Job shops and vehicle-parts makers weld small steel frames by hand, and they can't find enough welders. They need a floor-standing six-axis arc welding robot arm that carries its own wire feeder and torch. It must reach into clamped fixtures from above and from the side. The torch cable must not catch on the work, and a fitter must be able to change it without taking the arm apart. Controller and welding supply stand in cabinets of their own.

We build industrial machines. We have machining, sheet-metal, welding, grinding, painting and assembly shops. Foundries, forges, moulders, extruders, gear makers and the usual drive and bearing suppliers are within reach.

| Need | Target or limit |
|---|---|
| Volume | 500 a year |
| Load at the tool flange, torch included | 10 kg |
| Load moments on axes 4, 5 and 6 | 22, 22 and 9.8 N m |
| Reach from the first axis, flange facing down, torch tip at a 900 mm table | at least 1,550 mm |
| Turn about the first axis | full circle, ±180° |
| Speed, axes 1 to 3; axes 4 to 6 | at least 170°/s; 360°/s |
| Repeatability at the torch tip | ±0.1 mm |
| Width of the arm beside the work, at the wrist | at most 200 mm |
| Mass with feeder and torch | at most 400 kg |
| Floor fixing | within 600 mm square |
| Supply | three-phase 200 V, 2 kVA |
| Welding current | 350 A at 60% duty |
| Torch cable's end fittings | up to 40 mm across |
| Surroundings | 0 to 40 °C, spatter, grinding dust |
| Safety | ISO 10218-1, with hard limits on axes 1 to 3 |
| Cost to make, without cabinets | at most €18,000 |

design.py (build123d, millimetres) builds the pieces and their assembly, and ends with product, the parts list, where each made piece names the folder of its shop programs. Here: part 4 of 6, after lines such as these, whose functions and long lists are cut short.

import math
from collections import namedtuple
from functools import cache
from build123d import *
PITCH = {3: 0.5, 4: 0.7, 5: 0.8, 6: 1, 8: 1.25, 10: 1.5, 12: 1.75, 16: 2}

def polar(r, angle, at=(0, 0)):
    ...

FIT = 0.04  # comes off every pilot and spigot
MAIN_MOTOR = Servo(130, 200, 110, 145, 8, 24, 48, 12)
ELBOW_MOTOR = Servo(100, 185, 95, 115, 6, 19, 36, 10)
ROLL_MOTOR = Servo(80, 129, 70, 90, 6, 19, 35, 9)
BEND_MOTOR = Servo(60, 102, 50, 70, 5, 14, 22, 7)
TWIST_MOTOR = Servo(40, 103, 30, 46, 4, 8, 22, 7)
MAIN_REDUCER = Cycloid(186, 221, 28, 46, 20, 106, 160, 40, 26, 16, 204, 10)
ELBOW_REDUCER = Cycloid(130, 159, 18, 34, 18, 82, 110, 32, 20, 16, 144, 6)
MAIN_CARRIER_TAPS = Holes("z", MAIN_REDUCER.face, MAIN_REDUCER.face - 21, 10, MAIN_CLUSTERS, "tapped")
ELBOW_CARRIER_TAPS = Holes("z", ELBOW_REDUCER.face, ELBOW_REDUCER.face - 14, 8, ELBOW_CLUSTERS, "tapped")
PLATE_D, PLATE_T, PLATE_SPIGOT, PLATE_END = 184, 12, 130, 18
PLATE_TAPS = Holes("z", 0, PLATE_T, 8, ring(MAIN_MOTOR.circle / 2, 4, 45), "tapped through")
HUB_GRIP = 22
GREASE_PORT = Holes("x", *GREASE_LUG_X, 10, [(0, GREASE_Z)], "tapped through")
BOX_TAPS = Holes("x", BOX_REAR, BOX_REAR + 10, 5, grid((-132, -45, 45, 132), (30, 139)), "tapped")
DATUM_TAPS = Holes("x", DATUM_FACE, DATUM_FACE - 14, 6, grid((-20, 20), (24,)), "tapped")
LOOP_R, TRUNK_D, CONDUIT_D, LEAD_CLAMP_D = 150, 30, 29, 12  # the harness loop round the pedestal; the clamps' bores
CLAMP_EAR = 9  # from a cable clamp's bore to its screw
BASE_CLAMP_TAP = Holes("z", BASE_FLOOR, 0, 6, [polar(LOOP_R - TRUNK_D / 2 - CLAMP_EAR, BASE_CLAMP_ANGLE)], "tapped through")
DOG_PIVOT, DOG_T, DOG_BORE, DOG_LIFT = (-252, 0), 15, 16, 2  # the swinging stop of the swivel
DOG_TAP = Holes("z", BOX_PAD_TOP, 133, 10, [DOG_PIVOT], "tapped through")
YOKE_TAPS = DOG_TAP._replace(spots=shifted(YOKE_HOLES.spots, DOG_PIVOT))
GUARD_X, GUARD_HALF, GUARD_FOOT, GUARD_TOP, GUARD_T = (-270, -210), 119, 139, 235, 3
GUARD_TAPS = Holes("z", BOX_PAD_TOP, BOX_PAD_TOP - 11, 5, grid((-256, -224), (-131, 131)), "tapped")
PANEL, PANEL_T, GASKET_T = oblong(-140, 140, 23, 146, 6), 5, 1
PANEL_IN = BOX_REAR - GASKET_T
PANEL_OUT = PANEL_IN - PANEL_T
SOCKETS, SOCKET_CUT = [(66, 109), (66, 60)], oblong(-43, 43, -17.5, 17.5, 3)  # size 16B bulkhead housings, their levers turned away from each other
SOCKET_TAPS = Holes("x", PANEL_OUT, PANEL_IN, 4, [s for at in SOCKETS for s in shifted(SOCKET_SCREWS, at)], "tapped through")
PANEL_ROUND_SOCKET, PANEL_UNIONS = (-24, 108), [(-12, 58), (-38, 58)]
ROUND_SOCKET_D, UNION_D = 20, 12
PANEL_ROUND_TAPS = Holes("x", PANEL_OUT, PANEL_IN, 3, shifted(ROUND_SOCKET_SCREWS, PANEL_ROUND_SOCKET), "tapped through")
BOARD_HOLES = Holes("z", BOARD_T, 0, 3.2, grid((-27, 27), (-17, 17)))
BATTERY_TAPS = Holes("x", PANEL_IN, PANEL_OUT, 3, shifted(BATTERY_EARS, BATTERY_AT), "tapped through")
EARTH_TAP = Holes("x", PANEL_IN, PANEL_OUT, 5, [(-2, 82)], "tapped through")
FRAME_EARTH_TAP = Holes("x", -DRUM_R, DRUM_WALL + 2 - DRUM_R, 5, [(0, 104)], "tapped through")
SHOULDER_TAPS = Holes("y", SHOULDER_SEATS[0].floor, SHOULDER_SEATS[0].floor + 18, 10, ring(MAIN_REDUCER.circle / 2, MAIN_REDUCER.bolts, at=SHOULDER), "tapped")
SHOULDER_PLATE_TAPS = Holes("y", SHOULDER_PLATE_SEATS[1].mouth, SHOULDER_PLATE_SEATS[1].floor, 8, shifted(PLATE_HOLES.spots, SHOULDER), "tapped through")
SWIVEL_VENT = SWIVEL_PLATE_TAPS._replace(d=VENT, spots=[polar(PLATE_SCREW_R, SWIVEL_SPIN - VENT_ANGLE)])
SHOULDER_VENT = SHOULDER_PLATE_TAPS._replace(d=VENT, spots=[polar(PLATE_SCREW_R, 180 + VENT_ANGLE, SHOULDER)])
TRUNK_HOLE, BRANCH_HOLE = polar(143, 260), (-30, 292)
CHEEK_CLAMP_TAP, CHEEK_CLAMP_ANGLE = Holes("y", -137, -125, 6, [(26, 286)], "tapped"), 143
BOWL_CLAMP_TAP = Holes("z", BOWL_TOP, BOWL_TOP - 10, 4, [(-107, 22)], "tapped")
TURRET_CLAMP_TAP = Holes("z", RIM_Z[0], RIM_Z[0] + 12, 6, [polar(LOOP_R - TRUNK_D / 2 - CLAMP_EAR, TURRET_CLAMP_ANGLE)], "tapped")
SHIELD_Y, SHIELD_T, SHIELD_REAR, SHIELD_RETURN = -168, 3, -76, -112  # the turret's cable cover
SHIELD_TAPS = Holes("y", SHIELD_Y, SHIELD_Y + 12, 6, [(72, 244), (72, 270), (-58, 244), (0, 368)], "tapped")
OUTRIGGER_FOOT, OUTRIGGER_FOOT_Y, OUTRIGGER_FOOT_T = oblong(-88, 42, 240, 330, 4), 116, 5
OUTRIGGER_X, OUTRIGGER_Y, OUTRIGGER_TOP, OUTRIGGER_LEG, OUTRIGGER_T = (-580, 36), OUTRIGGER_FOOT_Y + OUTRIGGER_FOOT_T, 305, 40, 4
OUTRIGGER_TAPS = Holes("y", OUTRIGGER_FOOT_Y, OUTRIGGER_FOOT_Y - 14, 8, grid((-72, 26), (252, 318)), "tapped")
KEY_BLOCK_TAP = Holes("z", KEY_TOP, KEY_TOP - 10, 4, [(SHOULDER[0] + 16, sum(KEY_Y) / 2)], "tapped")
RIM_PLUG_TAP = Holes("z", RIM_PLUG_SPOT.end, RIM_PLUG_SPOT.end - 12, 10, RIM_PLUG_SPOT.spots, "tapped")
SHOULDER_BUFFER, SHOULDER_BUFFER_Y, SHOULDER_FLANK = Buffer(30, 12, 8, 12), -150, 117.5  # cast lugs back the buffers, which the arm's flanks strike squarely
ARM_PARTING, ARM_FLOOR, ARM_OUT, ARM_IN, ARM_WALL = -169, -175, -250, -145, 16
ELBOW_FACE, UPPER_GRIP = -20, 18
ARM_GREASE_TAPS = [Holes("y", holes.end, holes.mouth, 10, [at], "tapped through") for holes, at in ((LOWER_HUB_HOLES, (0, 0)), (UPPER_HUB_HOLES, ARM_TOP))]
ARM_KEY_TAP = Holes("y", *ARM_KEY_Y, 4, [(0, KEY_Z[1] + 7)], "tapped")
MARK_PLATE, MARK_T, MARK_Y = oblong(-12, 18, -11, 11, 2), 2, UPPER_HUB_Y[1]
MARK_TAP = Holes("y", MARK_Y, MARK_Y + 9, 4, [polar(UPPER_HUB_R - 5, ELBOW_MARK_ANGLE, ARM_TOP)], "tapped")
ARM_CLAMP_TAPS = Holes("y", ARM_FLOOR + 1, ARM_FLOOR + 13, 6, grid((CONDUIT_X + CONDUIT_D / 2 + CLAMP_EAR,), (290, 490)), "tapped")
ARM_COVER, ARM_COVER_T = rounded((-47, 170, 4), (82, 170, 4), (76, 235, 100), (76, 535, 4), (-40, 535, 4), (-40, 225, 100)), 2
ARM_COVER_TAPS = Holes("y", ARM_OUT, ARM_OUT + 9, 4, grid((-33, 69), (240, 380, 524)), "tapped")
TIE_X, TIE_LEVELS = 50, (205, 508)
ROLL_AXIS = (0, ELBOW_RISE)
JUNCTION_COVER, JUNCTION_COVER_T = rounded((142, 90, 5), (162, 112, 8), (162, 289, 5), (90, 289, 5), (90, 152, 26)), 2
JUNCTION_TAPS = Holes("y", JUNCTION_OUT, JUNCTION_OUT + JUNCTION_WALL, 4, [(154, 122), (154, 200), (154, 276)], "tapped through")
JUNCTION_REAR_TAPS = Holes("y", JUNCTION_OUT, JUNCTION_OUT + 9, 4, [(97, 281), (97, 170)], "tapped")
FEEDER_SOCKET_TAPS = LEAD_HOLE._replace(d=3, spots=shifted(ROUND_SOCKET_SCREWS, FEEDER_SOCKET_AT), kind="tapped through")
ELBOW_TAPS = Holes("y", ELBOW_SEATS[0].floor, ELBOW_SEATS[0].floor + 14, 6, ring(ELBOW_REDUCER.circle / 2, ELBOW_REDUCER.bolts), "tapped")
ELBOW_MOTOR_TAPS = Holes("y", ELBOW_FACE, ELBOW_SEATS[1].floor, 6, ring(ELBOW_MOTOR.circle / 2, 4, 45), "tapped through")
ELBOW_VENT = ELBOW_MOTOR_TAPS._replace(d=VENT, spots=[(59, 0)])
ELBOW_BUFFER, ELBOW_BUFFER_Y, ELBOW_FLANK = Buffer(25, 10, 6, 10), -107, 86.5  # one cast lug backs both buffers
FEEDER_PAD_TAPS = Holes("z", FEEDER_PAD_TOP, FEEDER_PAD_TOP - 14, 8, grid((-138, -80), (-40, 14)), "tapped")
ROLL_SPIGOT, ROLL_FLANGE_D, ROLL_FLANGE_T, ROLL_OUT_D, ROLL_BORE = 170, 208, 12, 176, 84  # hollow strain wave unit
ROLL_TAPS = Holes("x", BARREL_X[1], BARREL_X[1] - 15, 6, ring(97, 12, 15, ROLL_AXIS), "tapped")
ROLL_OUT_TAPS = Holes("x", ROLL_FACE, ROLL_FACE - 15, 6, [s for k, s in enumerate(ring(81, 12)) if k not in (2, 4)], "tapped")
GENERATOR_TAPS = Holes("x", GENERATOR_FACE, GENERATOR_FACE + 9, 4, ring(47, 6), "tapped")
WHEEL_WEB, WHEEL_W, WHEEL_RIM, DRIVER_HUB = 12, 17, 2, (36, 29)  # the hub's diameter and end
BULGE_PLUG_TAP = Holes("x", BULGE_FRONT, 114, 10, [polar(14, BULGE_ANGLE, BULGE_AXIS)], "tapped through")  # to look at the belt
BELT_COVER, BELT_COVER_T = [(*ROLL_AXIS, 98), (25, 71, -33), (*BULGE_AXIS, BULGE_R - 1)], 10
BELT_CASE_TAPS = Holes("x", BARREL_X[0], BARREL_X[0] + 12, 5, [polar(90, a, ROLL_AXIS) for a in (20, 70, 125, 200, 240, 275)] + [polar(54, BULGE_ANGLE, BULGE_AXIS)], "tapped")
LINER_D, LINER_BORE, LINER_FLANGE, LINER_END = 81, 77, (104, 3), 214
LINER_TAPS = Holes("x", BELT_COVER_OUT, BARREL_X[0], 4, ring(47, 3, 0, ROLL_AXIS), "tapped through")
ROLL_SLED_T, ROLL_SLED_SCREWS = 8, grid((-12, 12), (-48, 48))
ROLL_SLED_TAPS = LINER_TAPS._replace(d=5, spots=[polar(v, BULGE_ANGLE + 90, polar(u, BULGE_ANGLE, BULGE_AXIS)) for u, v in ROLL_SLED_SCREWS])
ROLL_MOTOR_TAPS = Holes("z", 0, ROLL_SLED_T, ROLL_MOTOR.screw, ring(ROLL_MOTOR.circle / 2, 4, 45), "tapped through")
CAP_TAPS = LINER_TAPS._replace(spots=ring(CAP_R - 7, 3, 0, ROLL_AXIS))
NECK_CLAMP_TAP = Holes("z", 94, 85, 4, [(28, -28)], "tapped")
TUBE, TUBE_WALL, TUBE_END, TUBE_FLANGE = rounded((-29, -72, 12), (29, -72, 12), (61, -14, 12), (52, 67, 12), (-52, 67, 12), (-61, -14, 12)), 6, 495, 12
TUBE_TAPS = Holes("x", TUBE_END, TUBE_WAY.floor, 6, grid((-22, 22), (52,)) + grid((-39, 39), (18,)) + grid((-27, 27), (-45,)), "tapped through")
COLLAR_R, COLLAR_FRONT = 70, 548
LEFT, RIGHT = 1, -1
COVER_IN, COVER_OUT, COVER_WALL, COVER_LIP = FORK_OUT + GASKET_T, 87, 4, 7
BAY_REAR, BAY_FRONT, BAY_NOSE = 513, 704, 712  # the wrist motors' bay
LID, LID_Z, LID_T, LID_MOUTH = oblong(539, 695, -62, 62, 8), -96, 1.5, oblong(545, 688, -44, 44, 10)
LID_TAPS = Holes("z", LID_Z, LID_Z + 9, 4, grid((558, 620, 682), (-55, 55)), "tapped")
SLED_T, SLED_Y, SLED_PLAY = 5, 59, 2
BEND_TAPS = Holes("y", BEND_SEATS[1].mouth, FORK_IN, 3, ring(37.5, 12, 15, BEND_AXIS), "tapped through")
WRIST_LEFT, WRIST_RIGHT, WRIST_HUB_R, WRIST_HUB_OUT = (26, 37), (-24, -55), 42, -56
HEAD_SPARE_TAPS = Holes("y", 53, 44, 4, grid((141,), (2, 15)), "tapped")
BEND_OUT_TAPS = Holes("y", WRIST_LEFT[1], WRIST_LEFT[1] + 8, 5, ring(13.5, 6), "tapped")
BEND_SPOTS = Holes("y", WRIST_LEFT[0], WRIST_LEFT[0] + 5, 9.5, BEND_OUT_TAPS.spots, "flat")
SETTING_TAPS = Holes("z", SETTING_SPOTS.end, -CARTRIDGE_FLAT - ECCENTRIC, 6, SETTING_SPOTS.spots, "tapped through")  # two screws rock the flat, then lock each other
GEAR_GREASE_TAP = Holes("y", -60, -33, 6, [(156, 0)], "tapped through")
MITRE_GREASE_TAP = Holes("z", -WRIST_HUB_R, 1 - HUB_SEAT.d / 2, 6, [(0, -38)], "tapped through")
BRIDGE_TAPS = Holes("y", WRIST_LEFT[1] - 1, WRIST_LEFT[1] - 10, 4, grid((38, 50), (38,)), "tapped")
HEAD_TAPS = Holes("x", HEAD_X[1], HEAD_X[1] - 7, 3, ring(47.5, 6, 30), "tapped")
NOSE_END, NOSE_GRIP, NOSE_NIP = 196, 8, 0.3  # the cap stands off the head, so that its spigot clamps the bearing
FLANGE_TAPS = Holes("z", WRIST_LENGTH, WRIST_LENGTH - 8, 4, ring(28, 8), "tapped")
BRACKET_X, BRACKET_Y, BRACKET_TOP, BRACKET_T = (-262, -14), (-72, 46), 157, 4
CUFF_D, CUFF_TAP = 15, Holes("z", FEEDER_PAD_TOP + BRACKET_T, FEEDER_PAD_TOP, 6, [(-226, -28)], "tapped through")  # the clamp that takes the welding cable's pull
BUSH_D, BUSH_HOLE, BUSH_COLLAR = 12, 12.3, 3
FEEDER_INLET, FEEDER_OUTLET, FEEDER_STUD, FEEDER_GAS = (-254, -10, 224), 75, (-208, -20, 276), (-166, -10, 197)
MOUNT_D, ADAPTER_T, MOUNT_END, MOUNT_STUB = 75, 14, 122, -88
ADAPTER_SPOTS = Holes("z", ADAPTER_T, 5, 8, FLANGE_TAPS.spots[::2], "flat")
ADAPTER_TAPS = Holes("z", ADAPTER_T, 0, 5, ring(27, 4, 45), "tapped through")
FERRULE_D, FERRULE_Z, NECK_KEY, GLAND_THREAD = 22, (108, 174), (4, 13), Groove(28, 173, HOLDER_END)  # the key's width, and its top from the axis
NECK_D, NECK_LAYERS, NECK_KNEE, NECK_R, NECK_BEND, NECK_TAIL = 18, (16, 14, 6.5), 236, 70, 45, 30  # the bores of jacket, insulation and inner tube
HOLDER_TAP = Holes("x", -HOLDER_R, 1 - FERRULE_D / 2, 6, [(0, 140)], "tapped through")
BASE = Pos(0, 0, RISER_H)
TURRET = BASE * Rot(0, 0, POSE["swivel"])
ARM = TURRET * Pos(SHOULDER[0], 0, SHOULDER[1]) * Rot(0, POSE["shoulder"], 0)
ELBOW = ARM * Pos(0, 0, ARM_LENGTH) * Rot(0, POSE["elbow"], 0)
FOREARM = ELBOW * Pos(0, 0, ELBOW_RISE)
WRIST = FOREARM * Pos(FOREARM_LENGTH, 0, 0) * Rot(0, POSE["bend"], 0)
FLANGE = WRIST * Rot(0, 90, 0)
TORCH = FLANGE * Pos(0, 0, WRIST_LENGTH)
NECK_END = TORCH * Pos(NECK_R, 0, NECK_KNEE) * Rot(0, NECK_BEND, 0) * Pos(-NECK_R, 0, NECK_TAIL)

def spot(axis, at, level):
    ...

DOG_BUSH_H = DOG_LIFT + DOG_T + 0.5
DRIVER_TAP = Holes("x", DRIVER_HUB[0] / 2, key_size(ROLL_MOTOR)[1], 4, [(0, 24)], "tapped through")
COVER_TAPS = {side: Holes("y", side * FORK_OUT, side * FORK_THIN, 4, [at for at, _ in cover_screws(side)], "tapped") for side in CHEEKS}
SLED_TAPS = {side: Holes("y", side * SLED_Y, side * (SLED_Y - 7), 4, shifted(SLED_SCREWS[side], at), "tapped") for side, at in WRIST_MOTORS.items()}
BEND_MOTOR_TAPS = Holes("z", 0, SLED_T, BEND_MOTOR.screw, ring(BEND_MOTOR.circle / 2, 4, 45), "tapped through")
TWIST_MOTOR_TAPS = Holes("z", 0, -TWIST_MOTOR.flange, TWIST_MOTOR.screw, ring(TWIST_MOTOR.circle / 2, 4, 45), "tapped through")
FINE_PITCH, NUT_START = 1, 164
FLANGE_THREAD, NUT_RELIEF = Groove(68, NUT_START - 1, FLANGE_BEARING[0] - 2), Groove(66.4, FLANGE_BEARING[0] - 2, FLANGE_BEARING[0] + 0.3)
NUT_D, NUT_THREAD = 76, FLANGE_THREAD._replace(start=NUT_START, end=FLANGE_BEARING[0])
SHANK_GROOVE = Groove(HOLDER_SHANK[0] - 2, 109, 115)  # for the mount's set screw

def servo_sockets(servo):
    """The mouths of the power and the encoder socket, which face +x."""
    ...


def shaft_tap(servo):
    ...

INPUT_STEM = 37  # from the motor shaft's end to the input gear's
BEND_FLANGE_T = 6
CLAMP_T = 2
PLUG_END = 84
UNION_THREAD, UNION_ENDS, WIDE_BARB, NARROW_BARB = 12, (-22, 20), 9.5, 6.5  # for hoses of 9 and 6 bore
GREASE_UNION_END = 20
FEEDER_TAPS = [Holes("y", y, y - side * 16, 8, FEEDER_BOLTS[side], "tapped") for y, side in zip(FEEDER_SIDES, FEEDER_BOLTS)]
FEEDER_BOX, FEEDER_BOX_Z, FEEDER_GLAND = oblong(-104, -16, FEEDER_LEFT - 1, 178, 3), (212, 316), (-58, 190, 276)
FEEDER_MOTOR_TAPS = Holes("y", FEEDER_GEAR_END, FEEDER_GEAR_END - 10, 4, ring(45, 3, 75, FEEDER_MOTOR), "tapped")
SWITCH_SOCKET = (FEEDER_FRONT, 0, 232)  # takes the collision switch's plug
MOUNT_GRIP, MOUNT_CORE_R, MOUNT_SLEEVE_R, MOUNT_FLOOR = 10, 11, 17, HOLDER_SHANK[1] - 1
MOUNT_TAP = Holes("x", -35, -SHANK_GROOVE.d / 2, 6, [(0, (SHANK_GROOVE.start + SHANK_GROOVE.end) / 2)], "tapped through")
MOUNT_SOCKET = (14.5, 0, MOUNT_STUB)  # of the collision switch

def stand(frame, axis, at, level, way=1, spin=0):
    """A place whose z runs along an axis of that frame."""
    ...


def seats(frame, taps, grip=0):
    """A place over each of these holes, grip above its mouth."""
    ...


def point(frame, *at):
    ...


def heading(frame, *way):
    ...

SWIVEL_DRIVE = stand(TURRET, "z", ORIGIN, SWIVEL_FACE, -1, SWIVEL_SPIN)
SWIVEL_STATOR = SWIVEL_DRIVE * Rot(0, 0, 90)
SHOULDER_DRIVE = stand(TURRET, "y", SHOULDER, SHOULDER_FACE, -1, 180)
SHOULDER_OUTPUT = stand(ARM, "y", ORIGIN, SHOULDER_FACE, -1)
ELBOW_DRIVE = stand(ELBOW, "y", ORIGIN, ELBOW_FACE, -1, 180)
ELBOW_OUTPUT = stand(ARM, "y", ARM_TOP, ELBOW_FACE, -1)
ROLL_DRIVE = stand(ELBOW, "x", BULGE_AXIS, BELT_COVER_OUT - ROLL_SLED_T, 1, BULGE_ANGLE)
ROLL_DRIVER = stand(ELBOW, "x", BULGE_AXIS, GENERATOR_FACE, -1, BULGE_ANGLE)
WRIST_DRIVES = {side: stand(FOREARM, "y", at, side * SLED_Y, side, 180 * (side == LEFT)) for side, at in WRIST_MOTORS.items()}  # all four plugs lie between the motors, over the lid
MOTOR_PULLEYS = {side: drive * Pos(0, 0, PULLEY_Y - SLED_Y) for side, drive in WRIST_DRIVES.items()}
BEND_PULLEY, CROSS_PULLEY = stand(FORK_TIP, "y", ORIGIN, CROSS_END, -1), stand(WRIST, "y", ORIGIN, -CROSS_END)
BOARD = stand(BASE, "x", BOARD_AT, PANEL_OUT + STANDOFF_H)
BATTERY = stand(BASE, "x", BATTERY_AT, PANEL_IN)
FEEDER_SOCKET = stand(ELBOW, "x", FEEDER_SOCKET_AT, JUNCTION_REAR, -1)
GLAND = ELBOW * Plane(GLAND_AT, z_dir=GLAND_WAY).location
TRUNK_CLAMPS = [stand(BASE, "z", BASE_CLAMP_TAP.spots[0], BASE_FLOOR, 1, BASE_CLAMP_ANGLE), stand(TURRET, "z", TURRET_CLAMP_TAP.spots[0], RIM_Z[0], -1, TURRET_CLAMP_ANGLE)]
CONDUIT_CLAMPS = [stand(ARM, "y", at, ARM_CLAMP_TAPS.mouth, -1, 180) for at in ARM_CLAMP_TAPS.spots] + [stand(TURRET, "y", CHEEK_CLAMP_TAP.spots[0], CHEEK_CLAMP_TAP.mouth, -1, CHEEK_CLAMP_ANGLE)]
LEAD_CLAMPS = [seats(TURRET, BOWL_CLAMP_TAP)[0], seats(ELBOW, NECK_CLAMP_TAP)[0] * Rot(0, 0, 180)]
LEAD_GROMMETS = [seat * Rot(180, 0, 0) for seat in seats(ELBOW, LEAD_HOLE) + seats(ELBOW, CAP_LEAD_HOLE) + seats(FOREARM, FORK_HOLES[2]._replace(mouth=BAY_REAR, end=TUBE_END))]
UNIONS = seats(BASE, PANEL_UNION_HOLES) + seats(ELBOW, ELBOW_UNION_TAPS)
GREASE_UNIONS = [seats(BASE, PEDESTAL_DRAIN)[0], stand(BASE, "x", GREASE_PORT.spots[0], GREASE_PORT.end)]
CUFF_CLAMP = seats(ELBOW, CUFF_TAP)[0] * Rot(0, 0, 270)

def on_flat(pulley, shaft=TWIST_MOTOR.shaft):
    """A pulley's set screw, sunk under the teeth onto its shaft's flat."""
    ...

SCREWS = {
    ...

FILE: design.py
    "swivel gear": ("Screw M6x50", "swivel rotor", seats(SWIVEL_DRIVE, shaft_tap(MAIN_MOTOR), INPUT_STEM)),
    "shoulder case": ("Screw M10x35", "turret", seats(TURRET, SHOULDER_TAPS, MAIN_REDUCER.flange)),
    "shoulder carrier": ("Hub screw M10x40", "lower arm", seats(SHOULDER_OUTPUT, MAIN_CARRIER_TAPS, HUB_GRIP)),
    "shoulder plate": ("Screw M8x25", "turret", seats(TURRET, SHOULDER_PLATE_TAPS, PLATE_T)),
    "shoulder motor": ("Screw M8x20", "turret", seats(SHOULDER_DRIVE, PLATE_TAPS, MAIN_MOTOR.flange)),
    "shoulder gear": ("Screw M6x50", "shoulder rotor", seats(SHOULDER_DRIVE, shaft_tap(MAIN_MOTOR), INPUT_STEM)),
    "elbow case": ("Screw M6x30", "elbow", seats(ELBOW, ELBOW_TAPS, ELBOW_REDUCER.flange)),
    "elbow carrier": ("Hub screw M8x30", "lower arm", seats(ELBOW_OUTPUT, ELBOW_CARRIER_TAPS, UPPER_GRIP)),
    "elbow motor": ("Screw M6x25", "elbow", seats(ELBOW, ELBOW_MOTOR_TAPS, ELBOW_MOTOR.flange)),
    "elbow gear": ("Screw M6x50", "elbow rotor", seats(ELBOW_DRIVE, shaft_tap(ELBOW_MOTOR), INPUT_STEM)),
    "roll case": ("Flange screw M6x25", "elbow", seats(ELBOW, ROLL_TAPS, ROLL_FLANGE_T)),
    "roll pulley": ("Screw M4x20", "roll generator", seats(FOREARM, GENERATOR_TAPS, WHEEL_WEB)),
    "roll motor": ("Screw M6x16", "elbow", seats(ROLL_DRIVE, ROLL_MOTOR_TAPS, ROLL_MOTOR.flange)),
    "roll plate": ("Screw M5x16", "elbow", seats(ELBOW, ROLL_SLED_TAPS, ROLL_SLED_T)),
    "roll driver": ("Set screw M4x6", "roll rotor", seats(ROLL_DRIVER, DRIVER_TAP)),
    "belt cover": ("Screw M5x20", "elbow", seats(ELBOW, BELT_CASE_TAPS, BELT_COVER_T)),
    "liner": ("Thread lock screw M4x10", "elbow", seats(ELBOW, LINER_TAPS, LINER_FLANGE[1])),
    "bowl clamp": ("Thread lock screw M4x10", "turret", seats(TURRET, BOWL_CLAMP_TAP, CLAMP_T)),
    "neck clamp": ("Thread lock screw M4x10", "elbow", seats(ELBOW, NECK_CLAMP_TAP, CLAMP_T)),
    "cable cap": ("Cover screw M4x16", "elbow", seats(ELBOW, CAP_TAPS, COVER_LIP)),
    "tube": ("Flange screw M6x25", "forearm", seats(FOREARM, ROLL_OUT_TAPS, TUBE_FLANGE)),
    "fork top": ("Fork screw M6x65", "forearm", seats(FOREARM, TUBE_TAPS, COLLAR_FRONT - TUBE_END)[:4]),
    "fork bay": ("Screw M6x30", "forearm", seats(FOREARM, TUBE_TAPS, BAY_REAR - TUBE_END)[4:]),
    "bend case": ("Screw M3x14", "forearm", seats(FOREARM, BEND_TAPS, BEND_FLANGE_T)),
    "bend output": ("Screw M5x12", "wrist", seats(WRIST, BEND_OUT_TAPS, WRIST_LEFT[1] - BEND_SPOTS.end)),
    "bend motor": ("Screw M5x12", "forearm", seats(WRIST_DRIVES[LEFT], BEND_MOTOR_TAPS, BEND_MOTOR.flange)),
    "twist motor": ("Thread lock screw M4x10", "forearm", seats(WRIST_DRIVES[RIGHT], TWIST_MOTOR_TAPS, SLED_T)),
    "bend plate": ("Thread lock screw M4x10", "forearm", seats(FOREARM, SLED_TAPS[LEFT], SLED_T)),
    "twist plate": ("Thread lock screw M4x10", "forearm", seats(FOREARM, SLED_TAPS[RIGHT], SLED_T)),
    "bend pulley": ("Set screw M4x6", "bend rotor", on_flat(MOTOR_PULLEYS[LEFT], BEND_MOTOR.shaft)),
    "twist pulley": ("Set screw M4x6", "twist rotor", on_flat(MOTOR_PULLEYS[RIGHT])),
    "generator pulley": ("Set screw M4x6", "bend generator", on_flat(BEND_PULLEY)),
    "cross pulley": ("Set screw M4x6", "cross shaft", on_flat(CROSS_PULLEY)),
    "cartridge": ("Set screw M6x12", "wrist", seats(WRIST, SETTING_TAPS, SETTING_TAPS.mouth - SETTING_TAPS.end + 12)),
    "bearing cap": ("Screw M3x14", "wrist", seats(WRIST, HEAD_TAPS, NOSE_GRIP)),
    "left cover": ("Cover screw M4x16", "forearm", seats(FOREARM, COVER_TAPS[LEFT], GASKET_T + COVER_LIP)),
    "right cover": ("Cover screw M4x16", "forearm", seats(FOREARM, COVER_TAPS[RIGHT], GASKET_T + COVER_LIP)),
    "bay lid": ("Button screw M4x8", "forearm", seats(FOREARM, LID_TAPS, GASKET_T + LID_T)),
    "wrist head": ("Button screw M4x8", "wrist", seats(WRIST, HEAD_SPARE_TAPS)),
    "bridge": ("Button screw M4x8", "wrist", seats(WRIST, BRIDGE_TAPS)),
    "key block": ("Bright screw M4x8", "turret", seats(TURRET, KEY_BLOCK_TAP)),
    "arm key": ("Bright screw M4x8", "lower arm", seats(ARM, ARM_KEY_TAP)),
    "mark plate": ("Bright screw M4x8", "lower arm", seats(ARM, MARK_TAP, MARK_T)),
    "harness cover": ("Button screw M4x8", "lower arm", seats(ARM, ARM_COVER_TAPS, ARM_COVER_T)),
    "junction cover": ("Button screw M4x8", "elbow", seats(ELBOW, JUNCTION_TAPS, GASKET_T + JUNCTION_COVER_T) + seats(ELBOW, JUNCTION_REAR_TAPS, GASKET_T + JUNCTION_COVER_T)),
    "turret cover": ("Screw M6x12", "turret", seats(TURRET, SHIELD_TAPS, SHIELD_T)),
    "base clamp": ("Screw M6x12", "base", seats(BASE, BASE_CLAMP_TAP, CLAMP_T)),
    "turret clamp": ("Screw M6x12", "turret", seats(TURRET, TURRET_CLAMP_TAP, CLAMP_T)),
    "cheek clamp": ("Screw M6x12", "turret", seats(TURRET, CHEEK_CLAMP_TAP, CLAMP_T)),
    "conduit clamps": ("Screw M6x12", "lower arm", seats(ARM, ARM_CLAMP_TAPS, CLAMP_T)),
    "datum": ("Screw M6x12", "base", seats(BASE, DATUM_TAPS)),
    "outrigger": ("Thread lock screw M8x16", "turret", seats(TURRET, OUTRIGGER_TAPS, OUTRIGGER_FOOT_T)),
    "dog": ("Screw M10x35", "base", seats(BASE, DOG_TAP, DOG_BUSH_H + 2)),
    "yoke": ("Screw M10x35", "base", seats(BASE, YOKE_TAPS, DOG_T)),
    "guard": ("Screw M5x12", "base", seats(BASE, GUARD_TAPS, GUARD_T)),
    "connector plate": ("Screw M5x12", "base", seats(BASE, BOX_TAPS, GASKET_T + PANEL_T)),
    "block sockets": ("Thread lock screw M4x10", "base", seats(BASE, SOCKET_TAPS, 4)),

    "base socket": ("Screw M3x8", "base", seats(BASE, PANEL_ROUND_TAPS, 3)),
    "feeder socket": ("Screw M3x8", "elbow", seats(ELBOW, FEEDER_SOCKET_TAPS, 3)),
    "board": ("Screw M3x8", "base", seats(BOARD, BOARD_HOLES)),
    "battery": ("Screw M3x8", "base", seats(BASE, BATTERY_TAPS, 3)),
    "earth": ("Earth screw", "base", seats(BASE, EARTH_TAP)),
    "frame earth": ("Earth screw", "base", seats(BASE, FRAME_EARTH_TAP)),
    "bracket": ("Thread lock screw M8x16", "elbow", seats(ELBOW, FEEDER_PAD_TAPS, BRACKET_T)),
    "cuff": ("Screw M6x12", "elbow", seats(ELBOW, CUFF_TAP, CLAMP_T)),
    "feeder motor": ("Thread lock screw M4x10", "elbow", seats(ELBOW, FEEDER_MOTOR_TAPS, 3)),
    "feeder right": ("Screw M8x20", "elbow", seats(ELBOW, FEEDER_TAPS[0], BRACKET_T + BUSH_COLLAR)),
    "feeder left": ("Screw M8x20", "elbow", seats(ELBOW, FEEDER_TAPS[1], BRACKET_T + BUSH_COLLAR)),
    "adapter": ("Thread lock screw M4x10", "flange", seats(FLANGE, FLANGE_TAPS, ADAPTER_SPOTS.end)[::2]),
    "mount": ("Screw M5x20", "flange", seats(TORCH, ADAPTER_TAPS, MOUNT_GRIP)),
    "holder": ("Set screw M6x12", "flange", seats(TORCH, MOUNT_TAP, MOUNT_TAP.mouth + 12 + SHANK_GROOVE.d / 2)),
    "neck": ("Set screw M6x12", "flange", seats(TORCH, HOLDER_TAP, HOLDER_TAP.mouth + 12 + (FERRULE_D - FIT / 2) / 2)),
    "swivel grease": ("Grease plug", "base", seats(BASE, GREASE_PORT)),
    "rim plug": ("Grease plug", "turret", seats(TURRET, RIM_PLUG_TAP)),
    "arm grease": ("Grease plug", "lower arm", seats(ARM, ARM_GREASE_TAPS[0]) + seats(ARM, ARM_GREASE_TAPS[1])),
    "swivel vent": ("Vent plug", "turret", seats(TURRET, SWIVEL_VENT)),
    "shoulder vent": ("Vent plug", "turret", seats(TURRET, SHOULDER_VENT)),
    "elbow vent": ("Vent plug", "elbow", seats(ELBOW, ELBOW_VENT)),
    "belt sight": ("Grease plug", "elbow", seats(ELBOW, BULGE_PLUG_TAP)),
    "gear grease": ("Vent plug", "wrist", seats(WRIST, GEAR_GREASE_TAP)),
    "mitre grease": ("Vent plug", "wrist", seats(WRIST, MITRE_GREASE_TAP, -0.5)),
}


def every(piece, shape):
    return [place * shape for name, _, places in SCREWS.values() if name == piece for place in places]


def screws(key):
    """The names of the copies in one set."""
    piece, _, places = SCREWS[key]
    first = sum(len(others) for name, _, others in list(SCREWS.values())[:list(SCREWS).index(key)] if name == piece)
    return [f"{piece}-{first + k + 1}" for k in range(len(places))]


def cross_pin(frame, z, length):
    return stand(frame, "x", (0, z), -length / 2)


# ================================================================ wiring
# Rails, from the controller's cabinet through the base's sockets (its stop circuit cuts the first two, and the brakes close):
#   200 V three-phase from six servo amplifiers, 2 kVA in all, power socket: at rated torque swivel and shoulder 14 A, elbow 6.5 A, roll 4.4 A, bend 1.5 A, twist 0.9 A
#   24 V from six brake outputs, 0.3 to 1 A each, power socket
#   5 V, 0.15 A and a serial pair from each amplifier to its absolute encoder, signal socket
#   3.6 V, 0.12 mA from the battery through the backup board to the six encoders
#   42 V, 3 A feeder motor, its encoder, the 24 V gas valve, the arc sense lead and the torch's collision switch, round socket
#   350 A at 60% from the welding source through the dress pack, the feeder and the torch cable
MOTORS = {  # place, size, copy, phase wire, amps, brake amps, power plug, encoder plug, the way out of angled plugs
    "swivel": (SWIVEL_STATOR, MAIN_MOTOR, "Main motor-1", "2.5 mm2", 14, 1, "M17 6", "M12 6", (0, -1, 0)),
    "shoulder": (SHOULDER_DRIVE, MAIN_MOTOR, "Main motor-2", "2.5 mm2", 14, 1, "M17 6", "M12 6", None),
    "elbow": (ELBOW_DRIVE, ELBOW_MOTOR, "Elbow motor-1", "AWG18", 6.5, 0.6, "M17 6", "M12 6", (0, -1, 0)),
    "roll": (ROLL_DRIVE, ROLL_MOTOR, "Roll motor-1", "AWG20", 4.4, 0.4, "M17 6", "M8 6", (0, -1, 0)),
    "bend": (WRIST_DRIVES[LEFT], BEND_MOTOR, "Bend motor-1", "AWG24", 1.5, 0.3, "Micro-Fit 2x3", "JST GH 6", None),
    "twist": (WRIST_DRIVES[RIGHT], TWIST_MOTOR, "Twist motor-1", "AWG24", 0.9, 0.3, "Micro-Fit 2x3", "JST GH 6", (0, -1, 0)),
}
FEEDER_LINES = [("FEED+", "red", 3), ("FEED-", "black", 3), ("TACHO 5V", "orange", 0.05), ("TACHO 0V", "brown", 0.05), ("TACHO A", "white", 0.01), ("TACHO B", "grey", 0.01), ("GAS+", "yellow", 0.3),
                ("GAS-", "blue", 0.3), ("SHOCK 1", "violet", 0.02), ("SHOCK 2", "pink", 0.02), ("SENSE", "green", 0.01), ("INCH", "white", 0.02), ("PURGE", "grey", 0.02), ("KEYS 24V", "orange", 0.04)]


def end(on, by, frame, at, out, **more):
    return {"on": on, "by": by, "at": point(frame, *at), "out": heading(frame, *out), **more}


def hold(frame, at, way, **holder):
    return {**holder, "at": point(frame, *at), "along": heading(frame, *way)}


def clamped(copy, frame, d):
    return hold(frame, (d / 2 + CLAMP_EAR, 0, d / 2 + CLAMP_T), (0, 1, 0), by=copy)


def gripped(n):
    return hold(LEAD_GROMMETS[n - 1], (0, 0, 3), (0, 0, 1), by=f"Lead grommet-{n}")


def way(frame, *places):
    return [point(frame, *at) for at in places]


def covered(cover, *via):
    return {"via": list(via), "cover": cover}


def motor_ends(*axes):
    ends = {}
    for axis in axes:
        frame, servo, copy, _, _, _, *plugs, angled = MOTORS[axis]
        for name, plug, mouth in zip(("power", "encoder"), plugs, servo_sockets(servo)):
            ends[f"{axis} {name}"] = end(copy, plug, frame, mouth, (1, 0, 0), row=heading(frame, 0, 0, 1), keyed="length and axis label", fitted_in_place=axis in ("elbow", "roll"),
                                         **({"exit": heading(frame, *angled)} if angled else {}))
    return ends


def motor_leads(axis):
    """Net, wire and amps at each pin of a motor's power plug; net, colour and amps at each of its encoder's."""
    net, (size, amps, brake_amps) = axis.upper(), MOTORS[axis][3:6]
    power = [(f"{net} U", size, "red", amps), (f"{net} V", size, "white", amps), (f"{net} W", size, "blue", amps), ("PE", size, "green-yellow", 0),
             (f"{net} BRAKE+", "AWG24", "yellow", brake_amps), (f"{net} BRAKE-", "AWG24", "black", brake_amps)]
    encoder = [(f"{net} 5V", "red", 0.15), (f"{net} 0V", "black", 0.15), (f"{net} DATA+", "blue", 0.02), (f"{net} DATA-", "white", 0.02),
               (f"BAT{list(MOTORS).index(axis) + 1}", "orange", 0.001), ("GND", "brown", 0.001)]
    return [(name, f"{gauge} {colour} PTFE 600 V", load) for name, gauge, colour, load in power], encoder


def motor_wiring(axes, source, target):
    """source and target give the end and the pin for a motor's plug and pin."""
    wires, cables = [], []
    for axis in axes:
        power, encoder = motor_leads(axis)
        single = [("power", pin, *lead) for pin, lead in enumerate(power, 1)] + [("encoder", pin, net, f"AWG26 {colour} PTFE", load) for pin, (net, colour, load) in enumerate(encoder[4:], 5)]
        wires += [[net, *["{}.{}".format(*side(axis, plug, pin)) for side in (source, target)], wire, load] for plug, pin, net, wire, load in single]
        cables.append({"kind": "4x0.14 screened robot cable", "from": source(axis, "encoder", 1)[0], "to": target(axis, "encoder", 1)[0],
                       "cores": [[net, *[str(side(axis, "encoder", pin)[1]) for side in (source, target)], colour, load] for pin, (net, colour, load) in enumerate(encoder[:4], 1)]})
    return wires, cables


def base_pin(axis, plug, pin):
    n = list(MOTORS).index(axis)
    return ("power", 6 * n + pin) if plug == "power" else ("signal", 4 * n + pin) if pin <= 4 else ("backup", 2 * n + pin - 4)


def motor_pin(axis, plug, pin):
    return f"{axis} {plug}", pin


def junction_pin(axis, plug, pin):
    return (f"wrist {plug}", 6 * WRIST_AXES.index(axis) + pin) if axis in WRIST_AXES else motor_pin(axis, plug, pin)


def inline_ends(way, **more):
    return {f"wrist {plug}": {"on": "Elbow housing-1", "by": by, "at": point(ELBOW, *at), "out": heading(ELBOW, 0, 0, way), "row": heading(ELBOW, 1, 0, 0), **{key: f"{text}.wrist {plug}" for key, text in more.items()}}
            for plug, by, at in INLINE_PLUGS}


def later(step, places):
    return {name: {**place, "after": step} for name, place in places.items()}


WRIST_AXES = ("bend", "twist")
INLINE_PLUGS = [("power", "Micro-Fit 2x6", (150, -109, 216)), ("encoder", "Micro-Fit 2x7", (175, -109, 216))]  # on the junction box's back wall; the screens take the spare pins
CONDUIT = "spiral"
WELD_CABLE, WELD_AMPS = "95 mm2 black silicone flex", 270  # 350 A at 60% duty
MOTOR_WIRES, ENCODER_CABLES = motor_wiring(MOTORS, base_pin, junction_pin)
WRIST_WIRES, WRIST_CABLES = motor_wiring(WRIST_AXES, junction_pin, motor_pin)
FEEDER_CORES = [[net, str(pin), str(pin), colour, amps] for pin, (net, colour, amps) in enumerate(FEEDER_LINES, 1)]
SWIVEL_LOOP = [(*polar(LOOP_R, angle), z) for angle, z in ((255, 33), (290, 33), (325, 33), (360, 33), (42, 33), (68, 48), (77, 94), (68, 140), (42, 155), (0, 155), (335, 155))]
ARM_HARNESS = {  # its loop is laid and clamped while the base is still open; the rest follows as each link goes on
    "name": "Arm", "after": "Trunk clamp-2",
    "ends": {
        **later("Connector gasket-1", {
            **{name: end("Connector plate-1", "heavy-duty 40", BASE, (PANEL_OUT + 14, *at), (1, 0, 0), drawn=f"Block socket-{n}", amps=16, keyed="coding pins") for n, (name, at) in enumerate(zip(("power", "signal"), SOCKETS), 1)},
            "feeder in": end("Connector plate-1", "M23 16", BASE, (PANEL_OUT + 12, *PANEL_ROUND_SOCKET), (1, 0, 0), drawn="Round socket-1"),
            "feeder out": end("Elbow housing-1", "M23 16", FEEDER_SOCKET, (0, 0, -12), (0, 0, -1), drawn="Round socket-2", fitted_in_place=True),
            **{f"gas {n}": end(f"Gas union-{n}" if n < 4 else "Gas reducer-1", "fitting", seat, (0, 0, UNION_ENDS[0]), (0, 0, -1)) for n, seat in enumerate(UNIONS, 1)},
            "earth": end("Earth screw-1", "ring M5", BASE, (PANEL_IN, *EARTH_TAP.spots[0]), (0, 0, 1), row=[1, 0, 0]),
            "frame earth": end("Earth screw-2", "ring M5", BASE, (FRAME_EARTH_TAP.mouth, *FRAME_EARTH_TAP.spots[0]), (0, 1, 0), row=[-1, 0, 0]),
            "backup": {"board": "Backup board-1", "ref": "J3"},
            **motor_ends("swivel", "shoulder", "elbow", "roll"), **inline_ends(-1)})},
    "holds": {
        "box": hold(BASE, (-196, -16, 58), (0.9, -0.5, -0.25)),
        **{name: clamped(f"Trunk clamp-{n}", frame, TRUNK_D) for n, (name, frame) in enumerate(zip(("floor", "deck"), TRUNK_CLAMPS), 1)},
        "fork": hold(TURRET, (-22, -144, 244), (0.2, -0.15, 1)),
        **{name: {**clamped(f"Conduit clamp-{n}", frame, CONDUIT_D), "after": f"Conduit clamp-{n}"} for n, (name, frame) in enumerate(zip(("arm low", "arm high", "cheek"), CONDUIT_CLAMPS), 1)},
        **later("Lead clamp-1", {"bowl": clamped("Lead clamp-1", LEAD_CLAMPS[0], LEAD_CLAMP_D)}),
        **later("Lead clamp-2", {"neck": clamped("Lead clamp-2", LEAD_CLAMPS[1], LEAD_CLAMP_D), "gland": hold(GLAND, (0, 0, 0), (0, 0, 1), by="Conduit grommet-1"), "motors out": gripped(1)})},
    "runs": [
        ["power", 148, "box"], ["signal", 132, "box"], ["feeder in", 112, "box"], ["backup", 142, "box"], ["gas 1", 83, "box"], ["gas 2", 85, "box"], ["power", 100, "earth"], ["power", 160, "frame earth"],
        covered("braid", "box", 135, "floor"),
        covered("braid", "floor", 965, *way(BASE, *SWIVEL_LOOP), "deck"),
        covered("braid", "deck", 140, *way(TURRET, (*TRUNK_HOLE, 215)), "fork"),
        covered("braid", "fork", 230, *way(TURRET, (-28, -118, 286), (-42, -76, 298), (-68, -46, 316), (-84, -12, 338)), "bowl"),
        covered("sleeve", "bowl", 220, *way(TURRET, (-62, 74, 346), (-5, 108, 365)), "swivel power"), covered("sleeve", "bowl", 230, *way(TURRET, (-62, 74, 360), (-15, 100, 410)), "swivel encoder"),
        covered("sleeve", "bowl", 250, *way(TURRET, (-68, 68, 370), (-35, 88, 470)), "shoulder power"),
        covered("sleeve", "bowl", 285, *way(TURRET, (-64, 72, 365), (-15, 125, 470)), "shoulder encoder"),
        covered(CONDUIT, "fork", 66, "cheek", 560, *way(TURRET, (83, -195, 399), (120, -205, 483), (127, -205, 567)), "arm low", 201, "arm high",
                490, *way(ARM, (-30, -200, 646), (-45, -200, 712), (-24, -195, 769), (28, -185, 792)), "gland"),
        *[covered("tape", "gland", length, *way(ELBOW, (x, y, 185)), name)
          for name, length, x, y in (("feeder out", 205, 172, -146), ("gas 3", 157, 160, -160), ("gas 4", 157, 160, -140), ("motors out", 150, 152, -128), ("wrist power", 115, 150, -112), ("wrist encoder", 121, 172, -114))],
        covered("braid", "motors out", 200, *way(ELBOW, (40, -114, 180), (14, -80, 118)), "neck"),
        covered("sleeve", "neck", 215, *way(ELBOW, (-20, 70, 92), (-66, 96, 75)), "elbow power"), covered("sleeve", "neck", 245, *way(ELBOW, (-15, 75, 88), (-50, 128, 70)), "elbow encoder"),
        covered("sleeve", "neck", 220, *way(ELBOW, (4, 70, 72)), "roll power"), covered("sleeve", "neck", 205, *way(ELBOW, (-30, 80, 72)), "roll encoder")],
    "wires": [*MOTOR_WIRES, ["PE", "power.40", "earth.1", "2.5 mm2 green-yellow"], ["PE", "power.39", "frame earth.1", "2.5 mm2 green-yellow"],
              *[[net, f"feeder in.{pin}", f"feeder out.{pin}", f"1 mm2 {colour} flex", amps] for net, pin, _, colour, amps in FEEDER_CORES[:2]]],
    "cables": [*ENCODER_CABLES, {"kind": "12x0.25 screened twisted pair robot cable", "from": "feeder in", "to": "feeder out", "cores": FEEDER_CORES[2:]},
               *[{"kind": "black PU hose 12x9", "d": 12, "from": f"gas {n}", "to": f"gas {n + 2}"} for n in (1, 2)]],
}
WRIST_HARNESS = {  # drawn through the open liner and forearm, before cable cap, guide tube and slit grommets go in
    "name": "Wrist", "after": "Twist belt-1",
    "ends": {**later("Lead grommet-2", inline_ends(1, mates="Arm")), **motor_ends(*WRIST_AXES)},
    "holds": {name: {**gripped(n), "after": f"Lead grommet-{n}"} for n, name in enumerate(("wrist out", "cap", "bay"), 2)},
    "runs": [
        ["wrist power", 100, *way(ELBOW, (135, -113, 252)), "wrist out"], ["wrist encoder", 130, *way(ELBOW, (152, -113, 258)), "wrist out"],
        covered("braid", "wrist out", 180, *way(ELBOW, (35, -114, 222), (6, -76, 192), (18, -44, 178)), "cap"),
        covered("sleeve", "cap", 520, *way(FOREARM, (100, -27, -19), (210, -24, -23), (330, -26, -36), (440, -4, -47)), "bay"),
        ["bay", 145, *way(FOREARM, (552, 8, -81), (590, 9, -86)), "twist power"], ["bay", 152, *way(FOREARM, (550, 20, -81), (584, 33, -87)), "twist encoder"],
        ["bay", 156, *way(FOREARM, (552, -8, -79), (590, -10, -82)), "bend power"], ["bay", 174, *way(FOREARM, (552, -20, -79), (588, -30, -81)), "bend encoder"]],
    "wires": WRIST_WIRES, "cables": WRIST_CABLES,
}
GREASE_HOSE = {
    "name": "Grease hose", "after": "Grease union-2",
    "ends": {name: end(f"Grease union-{n}", "fitting", seat, (0, 0, GREASE_UNION_END), (0, 0, 1)) for n, (name, seat) in enumerate(zip(("reducer", "port"), GREASE_UNIONS), 1)},
    "runs": [["reducer", 295, *way(BASE, (-22, 0, 36), (-85, 0, 8), (-180, 0, 8)), "port"]],
    "cables": [{"kind": "PA grease hose 8x5", "d": 8, "from": "reducer", "to": "port"}],
}
BATTERY_LEAD = {
    "name": "Battery lead", "after": "Battery pack-1",
    "ends": {"pack": end("Battery pack-1", "lead", BATTERY, (14, 0, 16), (0, 0, 1)), "inlet": {"board": "Backup board-1", "ref": "J1"}},
    "runs": [covered("twisted", "pack", 60, "inlet")],
    "wires": [["PACK1", "pack.1", "inlet.1", "AWG26 red", 0.001], ["GND", "pack.2", "inlet.2", "AWG26 black", 0.001]],
}
FEEDER_LEAD = {
    "name": "Feeder lead",
    "ends": {"plug": end("Round socket-2", "M23 16", FEEDER_SOCKET, (0, 0, PLUG_END), (0, 0, 1), drawn="Feeder plug-1"), "feeder": end("Wire feeder-1", "lead", ELBOW, FEEDER_GLAND, (0, 1, 0))},
    "runs": [["plug", 900, *way(ELBOW, (-70, -128, 262), (-180, -80, 290), (-300, 0, 280), (-335, 110, 250), (-260, 240, 290), (-130, 290, 300)), "feeder"]],
    "cables": [{"kind": "14x0.5 grey screened cable", "from": "plug", "to": "feeder", "cores": FEEDER_CORES}],
}
GAS_HOSE = {
    "name": "Gas hose",
    "ends": {"arm": end("Gas reducer-1", "fitting", UNIONS[3], (0, 0, UNION_ENDS[1]), (0, 0, 1)), "feeder": end("Feeder inlet-1", "fitting", ELBOW, FEEDER_GAS, (0, 0, -1))},
    "runs": [["arm", 330, *way(ELBOW, (-20, -118, 218), (-120, -88, 182), (-164, -45, 170)), "feeder"]],
    "cables": [{"kind": "red PU hose 8x6", "d": 8, "from": "arm", "to": "feeder"}],
}
DRESS_PACK = {
    "name": "Dress pack", "after": "Cuff clamp-1",
    "ends": {"source": {"by": "open", "body": "turret", "at": point(TURRET, -520, 235, -110), "out": heading(TURRET, -0.3, -0.1, 1)},
             "lug": end("Feeder inlet-1", "ring M10", ELBOW, FEEDER_STUD, (0.35, 0, -1), row=heading(ELBOW, 0, -1, 0), amps=350, mm2=95)},
    "holds": {**{f"outrigger {n}": hold(TURRET, (x, OUTRIGGER_Y + 23, OUTRIGGER_TOP - 23), (1, 0, 0), tie="Outrigger-1") for n, x in enumerate((-510, -320, -130), 1)},
              **{name: hold(ARM, (TIE_X, ARM_OUT - 19, z), (0, 0, 1), tie="Harness cover-1") for name, z in zip(("low", "high"), TIE_LEVELS)},
              "cuff": hold(ELBOW, (-335, -55, 85), (0.7, 0.2, 0.7)), "clamp": clamped("Cuff clamp-1", CUFF_CLAMP, CUFF_D)},
    "runs": [covered("conduit 23", "source", 520, *way(TURRET, (-585, 205, 70), (-615, 165, 215)), "outrigger 1", 191, "outrigger 2", 191, "outrigger 3",
                     1160, *way(TURRET, (130, 160, 265), (240, 30, 210), (190, -190, 205), (160, -275, 450)), "low", 304, "high",
                     820, *way(ARM, (-70, -260, 625)), *way(ELBOW, (-290, -130, -70)), "cuff"),
             ["cuff", 120, "clamp", 195, *way(ELBOW, (-184, -42, 165)), "lug"]],
    "wires": [["WELD+", "source.1", "lug.1", WELD_CABLE, WELD_AMPS]],
}
TORCH_CABLE = {  # a power pin at each end carries current, gas and filler wire; the collision switch has plugs of its own
    "name": "Torch cable", "after": "Feeder bracket-1",
    "ends": {"feeder": end("Feeder outlet-1", "fitting", ELBOW, (FEEDER_OUTLET, *ROLL_AXIS), (1, 0, 0), amps=350, mm2=95),
             "torch": end("Mount core-1", "fitting", TORCH, (0, 0, MOUNT_STUB), (0, 0, -1), amps=350, mm2=95),
             "switch in": end("Wire feeder-1", "Micro-Fit 2", ELBOW, SWITCH_SOCKET, (1, 0, 0), row=heading(ELBOW, 0, 0, 1)),
             "switch": end("Mount insulator-1", "Micro-Fit 2", TORCH, MOUNT_SOCKET, (0, 0, -1), row=heading(TORCH, 1, 0, 0))},
    "holds": {"rear": hold(FOREARM, (FEEDER_OUTLET + 50, 0, 0), (1, 0, 0), body="elbow"), "front": hold(TORCH, (0, 0, MOUNT_STUB - 50), (0, 0, 1), body="flange")},
    "runs": [covered("grey spiral", "feeder", 50, "rear", 985, *way(FOREARM, (300, 0, -8), (540, 0, 10), (645, 0, 39), (731, 0, 71), (817, 0, 89), (879, 0, 81), (930, 0, 51)), "front", 50, "torch"),
             ["rear", 115, *way(FOREARM, (82, 0, 21), (50, 0, 21)), "switch in"], ["front", 50, "switch"]],
    "wires": [["WELD+", "feeder.1", "torch.1", WELD_CABLE, WELD_AMPS], *[[f"SHOCK {n}", f"switch in.{n}", f"switch.{n}", f"AWG24 {colour} PTFE", 0.02] for n, colour in ((1, "violet"), (2, "pink"))]],
    "cables": [{"kind": kind, "d": d, "from": "feeder", "to": "torch"} for kind, d in (("black PU hose 6x4", 6), ("black wire liner hose", 5))],
}
HARNESSES = [GREASE_HOSE, ARM_HARNESS, WRIST_HARNESS, BATTERY_LEAD, FEEDER_LEAD, GAS_HOSE, DRESS_PACK, TORCH_CABLE]
NECK_LINER = {"d": 4, "finish": "steel", "through": [  # the steel coil that leads the filler wire from the mount to the contact tip; the gas passes round it
    ["flange", point(frame, 0, 0, z), heading(frame, 0, 0, 1)] for frame, z in ((TORCH, MOUNT_STUB), (TORCH, NECK_KNEE), (NECK_END, -NECK_TAIL), (NECK_END, 20))]}
WIRE_CONDUIT = {"d": 11, "finish": "#55565a rubber", "through": [  # the Bowden sheath that brings the filler wire; it ends on the floor, and its drum is left out
    ["elbow", point(ELBOW, *FEEDER_INLET), heading(ELBOW, -1, 0, 0)], ["elbow", point(ELBOW, -420, FEEDER_INLET[1], 10), heading(ELBOW, -0.3, 0, -1)],
    ["base", [-1130, -110, 550], [-0.2, 0, -1]], ["base", [-920, -50, 60], [1, 0, -0.35]], ["base", [-640, -50, 8], [1, 0, 0]]]}

# ================================================================ pieces, bodies, joints and order of assembly
BLUE, GREY, BLACK = "#1463d2 paint", "#47484b paint", "#1b1c1f paint"
STEEL, SHEET, CAST_ALLOY, BAR_ALLOY, GEAR_STEEL = "mild steel S235", "steel DC01", "aluminium A356", "aluminium 6061-T6", "alloy steel 42CrMo4"
MADE = {
    "Riser floor plate": (STEEL, "#77787a paint"), "Riser side": (STEEL, GREY), "Riser top plate": (STEEL, GREY),
    "Base": ("cast iron", BLUE), "Connector plate": (STEEL, BLUE), "Connector gasket": ("rubber NBR", "black rubber"), "Backup board": ("FR4", "green plastic"),
    "Stop dog": ("structural steel S355", "zinc steel"), "Stop yoke": ("structural steel S355", BLUE), "Dog bush": ("steel C45", "blackened steel"), "Stop guard": (STEEL, BLUE),
    "Turret": ("ductile iron", BLUE), "Motor plate": ("steel C45", BLUE), "Turret cover": (STEEL, BLUE), "Outrigger": (STEEL, GREY), "Outrigger foot": (STEEL, GREY),
    "Lower arm": ("ductile iron", BLUE), "Harness cover": (SHEET, BLUE), "Mark plate": (SHEET, "zinc steel"),
    "Elbow housing": (CAST_ALLOY, BLUE), "Junction cover": (SHEET, BLUE), "Belt cover": (BAR_ALLOY, BLUE), "Cable liner": (BAR_ALLOY, "aluminium"), "Cable cap": (CAST_ALLOY, BLUE),
    "Junction gasket": ("rubber NBR", "black rubber"), "Roll pulley": (BAR_ALLOY, "aluminium"), "Roll motor pulley": (BAR_ALLOY, "aluminium"), "Roll motor plate": (STEEL, "zinc steel"),
    "Guide bush": ("acetal (POM)", "white plastic"),
    "Forearm tube": (CAST_ALLOY, BLUE), "Guide tube": ("aluminium 6063-T6", "aluminium"), "Fork": (CAST_ALLOY, BLUE), "Bay lid": ("aluminium 5052-H32", BLUE), "Lid gasket": ("rubber NBR", "black rubber"),
    "Left fork cover": (CAST_ALLOY, BLUE), "Right fork cover": (CAST_ALLOY, BLUE), "Left cover gasket": ("rubber NBR", "black rubber"), "Right cover gasket": ("rubber NBR", "black rubber"),
    "Bend motor plate": (STEEL, "zinc steel"), "Twist motor plate": (STEEL, "zinc steel"), "Pulley 20": (BAR_ALLOY, "aluminium"), "Bend motor pulley": (BAR_ALLOY, "aluminium"),
    "Wrist body": (CAST_ALLOY, BLUE), "Support sleeve": ("steel C45", "blackened steel"), "Cross shaft": (GEAR_STEEL, "steel"), "Twist pinion": (GEAR_STEEL, "steel"),
    "Hub plug": ("steel C45", "blackened steel"), "Twist cartridge": ("steel C45", "steel"), "Tool flange": (GEAR_STEEL, "blackened steel"), "Flange nut": ("steel C45", "blackened steel"), "Bearing cap": (BAR_ALLOY, BLUE),
    "Feeder bracket": (STEEL, GREY), "Insulating bush": ("phenolic laminate", "brown plastic"), "Torch adapter": ("phenolic laminate", "black plastic"),
    "Neck holder": ("brass C360", "nickel"),
}


def threads(*patterns, male=False):
    return [{"male": male, "d": taps.d, "pitch": PITCH[taps.d], "from": list(spot(taps.axis, at, taps.mouth)), "to": list(spot(taps.axis, at, taps.end))} for taps in patterns for at in taps.spots]


def stud(d, start, end):
    return [{"male": True, "d": d, "pitch": PITCH[d], "from": [0, 0, start], "to": [0, 0, end]}]


def fine_thread(d, start, end, male=False):
    return {"male": male, "d": d, "pitch": FINE_PITCH, "from": [0, 0, start], "to": [0, 0, end]}


MADE_THREADS = {"Tool flange": {"threads": [fine_thread(*FLANGE_THREAD, male=True), *threads(FLANGE_TAPS)]}, "Flange nut": {"threads": [fine_thread(*NUT_THREAD)]}}


def bought(name, finish="steel", material="steel", grams=None, **more):
    return {"bought": name, "finish": finish, "material": material, **({"grams": grams} if grams else {}), **more}


def servo_pieces(name, rating, brake, grams, stator=(), rotor=()):
    unit = f"AC servo motor 200 V {rating}, with 24 V spring-applied brake {brake} N m and absolute encoder"
    return {f"{name} motor": bought(unit, BLACK, grams=round(0.75 * grams), threads=threads(*stator)), f"{name} motor rotor": bought(unit, grams=round(0.25 * grams), threads=threads(*rotor))}


def bearing_pieces(name, unit):
    return {f"{name} inner ring": {"bought": unit, "finish": "steel"}, f"{name} outer ring": {"bought": unit, "finish": "steel"}}


MAIN_UNIT = "two-stage cycloidal reducer size 125, ratio 121, 1225 N m, with angular contact main bearings, output seal and input gear"
ELBOW_UNIT = "two-stage cycloidal reducer size 42, ratio 126, 412 N m, with angular contact main bearings, output seal and input gear"
ROLL_UNIT = "large-bore strain wave reducer size 50, ratio 50, sealed, with crossed roller bearing"
BEND_UNIT = "high-torque strain wave reducer size 17, ratio 80, 35 N m mean and 56 peak, sealed, with crossed roller bearing"
TWIST_UNIT = "planetary gearbox 22 mm, ratio 15, backlash 10 arcmin, 3.2 N m and 5 peak, shaft in and shaft out"
FEEDER_UNIT = "four-roll robot wire feeder 42 V 100 W with encoder and gas valve"
MOUNT_UNIT = "spring-loaded torch mount with collision switch and insulated rotary cable connector, 350 A"
NECK_UNIT = "air-cooled robot torch neck 45 degrees, 350 A at 60%, with insulated jacket, key and gland nut"
NOZZLE_UNIT = "screw-on gas nozzle, 16 mm mouth, with ceramic insulator and brass thread"
URETHANE = {"finish": "black rubber", "material": "TPU"}
RUBBER = {"finish": "black rubber", "material": "rubber NBR"}
BOUGHT = {
    **servo_pieces("Main", "1.8 kW 11.5 N m, to 4000 rpm", 19.6, 9400, rotor=[shaft_tap(MAIN_MOTOR)]),
    **servo_pieces("Elbow", "1.3 kW 4.1 N m, to 5000 rpm", 7.8, 5800, rotor=[shaft_tap(ELBOW_MOTOR)]),
    **servo_pieces("Roll", "750 W 2.39 N m, to 6000 rpm", 3.8, 3100),
    **servo_pieces("Bend", "200 W 0.64 N m, to 6000 rpm, short shaft", 1.3, 1250),
    **servo_pieces("Twist", "100 W 0.32 N m, to 6000 rpm, short shaft", 0.48, 650, stator=[TWIST_MOTOR_TAPS]),
    "Main reducer case": bought(MAIN_UNIT, grams=4900), "Main reducer carrier": bought(MAIN_UNIT, grams=9000, threads=threads(MAIN_CARRIER_TAPS)), "Main input gear": bought(MAIN_UNIT, grams=440),
    "Elbow reducer case": bought(ELBOW_UNIT, grams=2400), "Elbow reducer carrier": bought(ELBOW_UNIT, grams=3900, threads=threads(ELBOW_CARRIER_TAPS)), "Elbow input gear": bought(ELBOW_UNIT, grams=230),
    "Roll reducer case": bought(ROLL_UNIT, BLUE, grams=4400), "Roll flexspline": bought(ROLL_UNIT, BLUE, grams=3100, threads=threads(ROLL_OUT_TAPS)), "Roll wave generator": bought(ROLL_UNIT, grams=1700, threads=threads(GENERATOR_TAPS)),
    "Bend reducer case": bought(BEND_UNIT, grams=340), "Bend flexspline": bought(BEND_UNIT, grams=190, threads=threads(BEND_OUT_TAPS)), "Bend wave generator": bought(BEND_UNIT, grams=70),
    "Twist gearbox case": bought(TWIST_UNIT, grams=90), "Twist gearbox input": bought(TWIST_UNIT, grams=25), "Twist gearbox output": bought(TWIST_UNIT, grams=35),
    "Mitre gear": bought("hardened mitre gear, module 1, 20 teeth, bore 6"),
    "Roll belt": bought("toothed belt HTD 530-5M-15", **RUBBER), "Bend belt": bought("toothed belt HTD 710-5M-9", **RUBBER), "Twist belt": bought("toothed belt HTD 900-5M-9", **RUBBER),
    **bearing_pieces("Support bearing", "ball bearing 6807-2RS 35x47x7"), **bearing_pieces("Cross bearing", "ball bearing 608-2RS C3 8x22x7"), **bearing_pieces("Tip bearing", "ball bearing 618/6 6x13x3.5"),
    **bearing_pieces("Pinion bearing", "BEARING 6900"), **bearing_pieces("Flange bearing", "crossed roller bearing 70x86x8"),
    "Main O-ring": bought("O-ring 181x3", **RUBBER), "Elbow O-ring": bought("O-ring 125x3", **RUBBER), "Plate O-ring": bought("O-ring 126x2", **RUBBER), "Carrier O-ring": bought("O-ring 32x2", **RUBBER),
    "Flange O-ring": bought("O-ring 53x1.5", **RUBBER), "Neck O-ring": bought("O-ring 8.5x1.5 FKM", "black rubber", "rubber FKM"),
    "Main shaft seal": bought("lip seal 40x55x8", **RUBBER), "Elbow shaft seal": bought("lip seal 32x47x7", **RUBBER), "Flange seal": bought("lip seal 75x85x7", **RUBBER),
    "Bore sealing cap": bought("sealing cap 25x7", BLUE, "rubber NBR"), "Port plug": bought("sealing cap 10x7", BLUE, "rubber NBR"),
    "Swivel buffer": bought("solid urethane spring 16x15, 95 Shore A", **URETHANE),
    **{f"{joint} buffer": bought(f"urethane stop buffer {d}x{height}, 95 Shore A, with M{size} stud", **URETHANE, threads=stud(size, 0, -length))
       for joint, (d, height, size, length) in (("Shoulder", SHOULDER_BUFFER), ("Elbow", ELBOW_BUFFER))},
    "Eye bolt": bought("eye bolt DIN 580 M10", BLUE, threads=stud(10, 0, -15)),
    "Trunk clamp": bought("cushioned loop clamp 30", "zinc steel"), "Conduit clamp": bought("cushioned loop clamp 29", "zinc steel"), "Lead clamp": bought("cushioned loop clamp 12", "zinc steel"),
    "Cuff clamp": bought("cushioned loop clamp 15", "zinc steel"), "Conduit grommet": bought("sleeve grommet 29x42", **RUBBER), "Lead grommet": bought("slit strain relief grommet 9.5x16", **RUBBER),
    "Block socket": bought("heavy-duty bulkhead socket size 16B with crimp insert, 40 contacts of 16 A", "grey paint", "aluminium", 260),
    "Round socket": bought("M23 flange socket, 16 pins", "nickel", "brass", 50), "Feeder plug": bought("M23 plug, 16 pins", "grey paint", "aluminium", 110),
    "Gas union": bought("gas bulkhead union M12 for 3/8 inch hose", "brass", "brass", threads=stud(UNION_D, 0, -UNION_THREAD)),
    "Gas reducer": bought("gas bulkhead union M12, from 3/8 inch hose to hose of 6 mm bore", "brass", "brass", threads=stud(UNION_D, 0, -UNION_THREAD)),
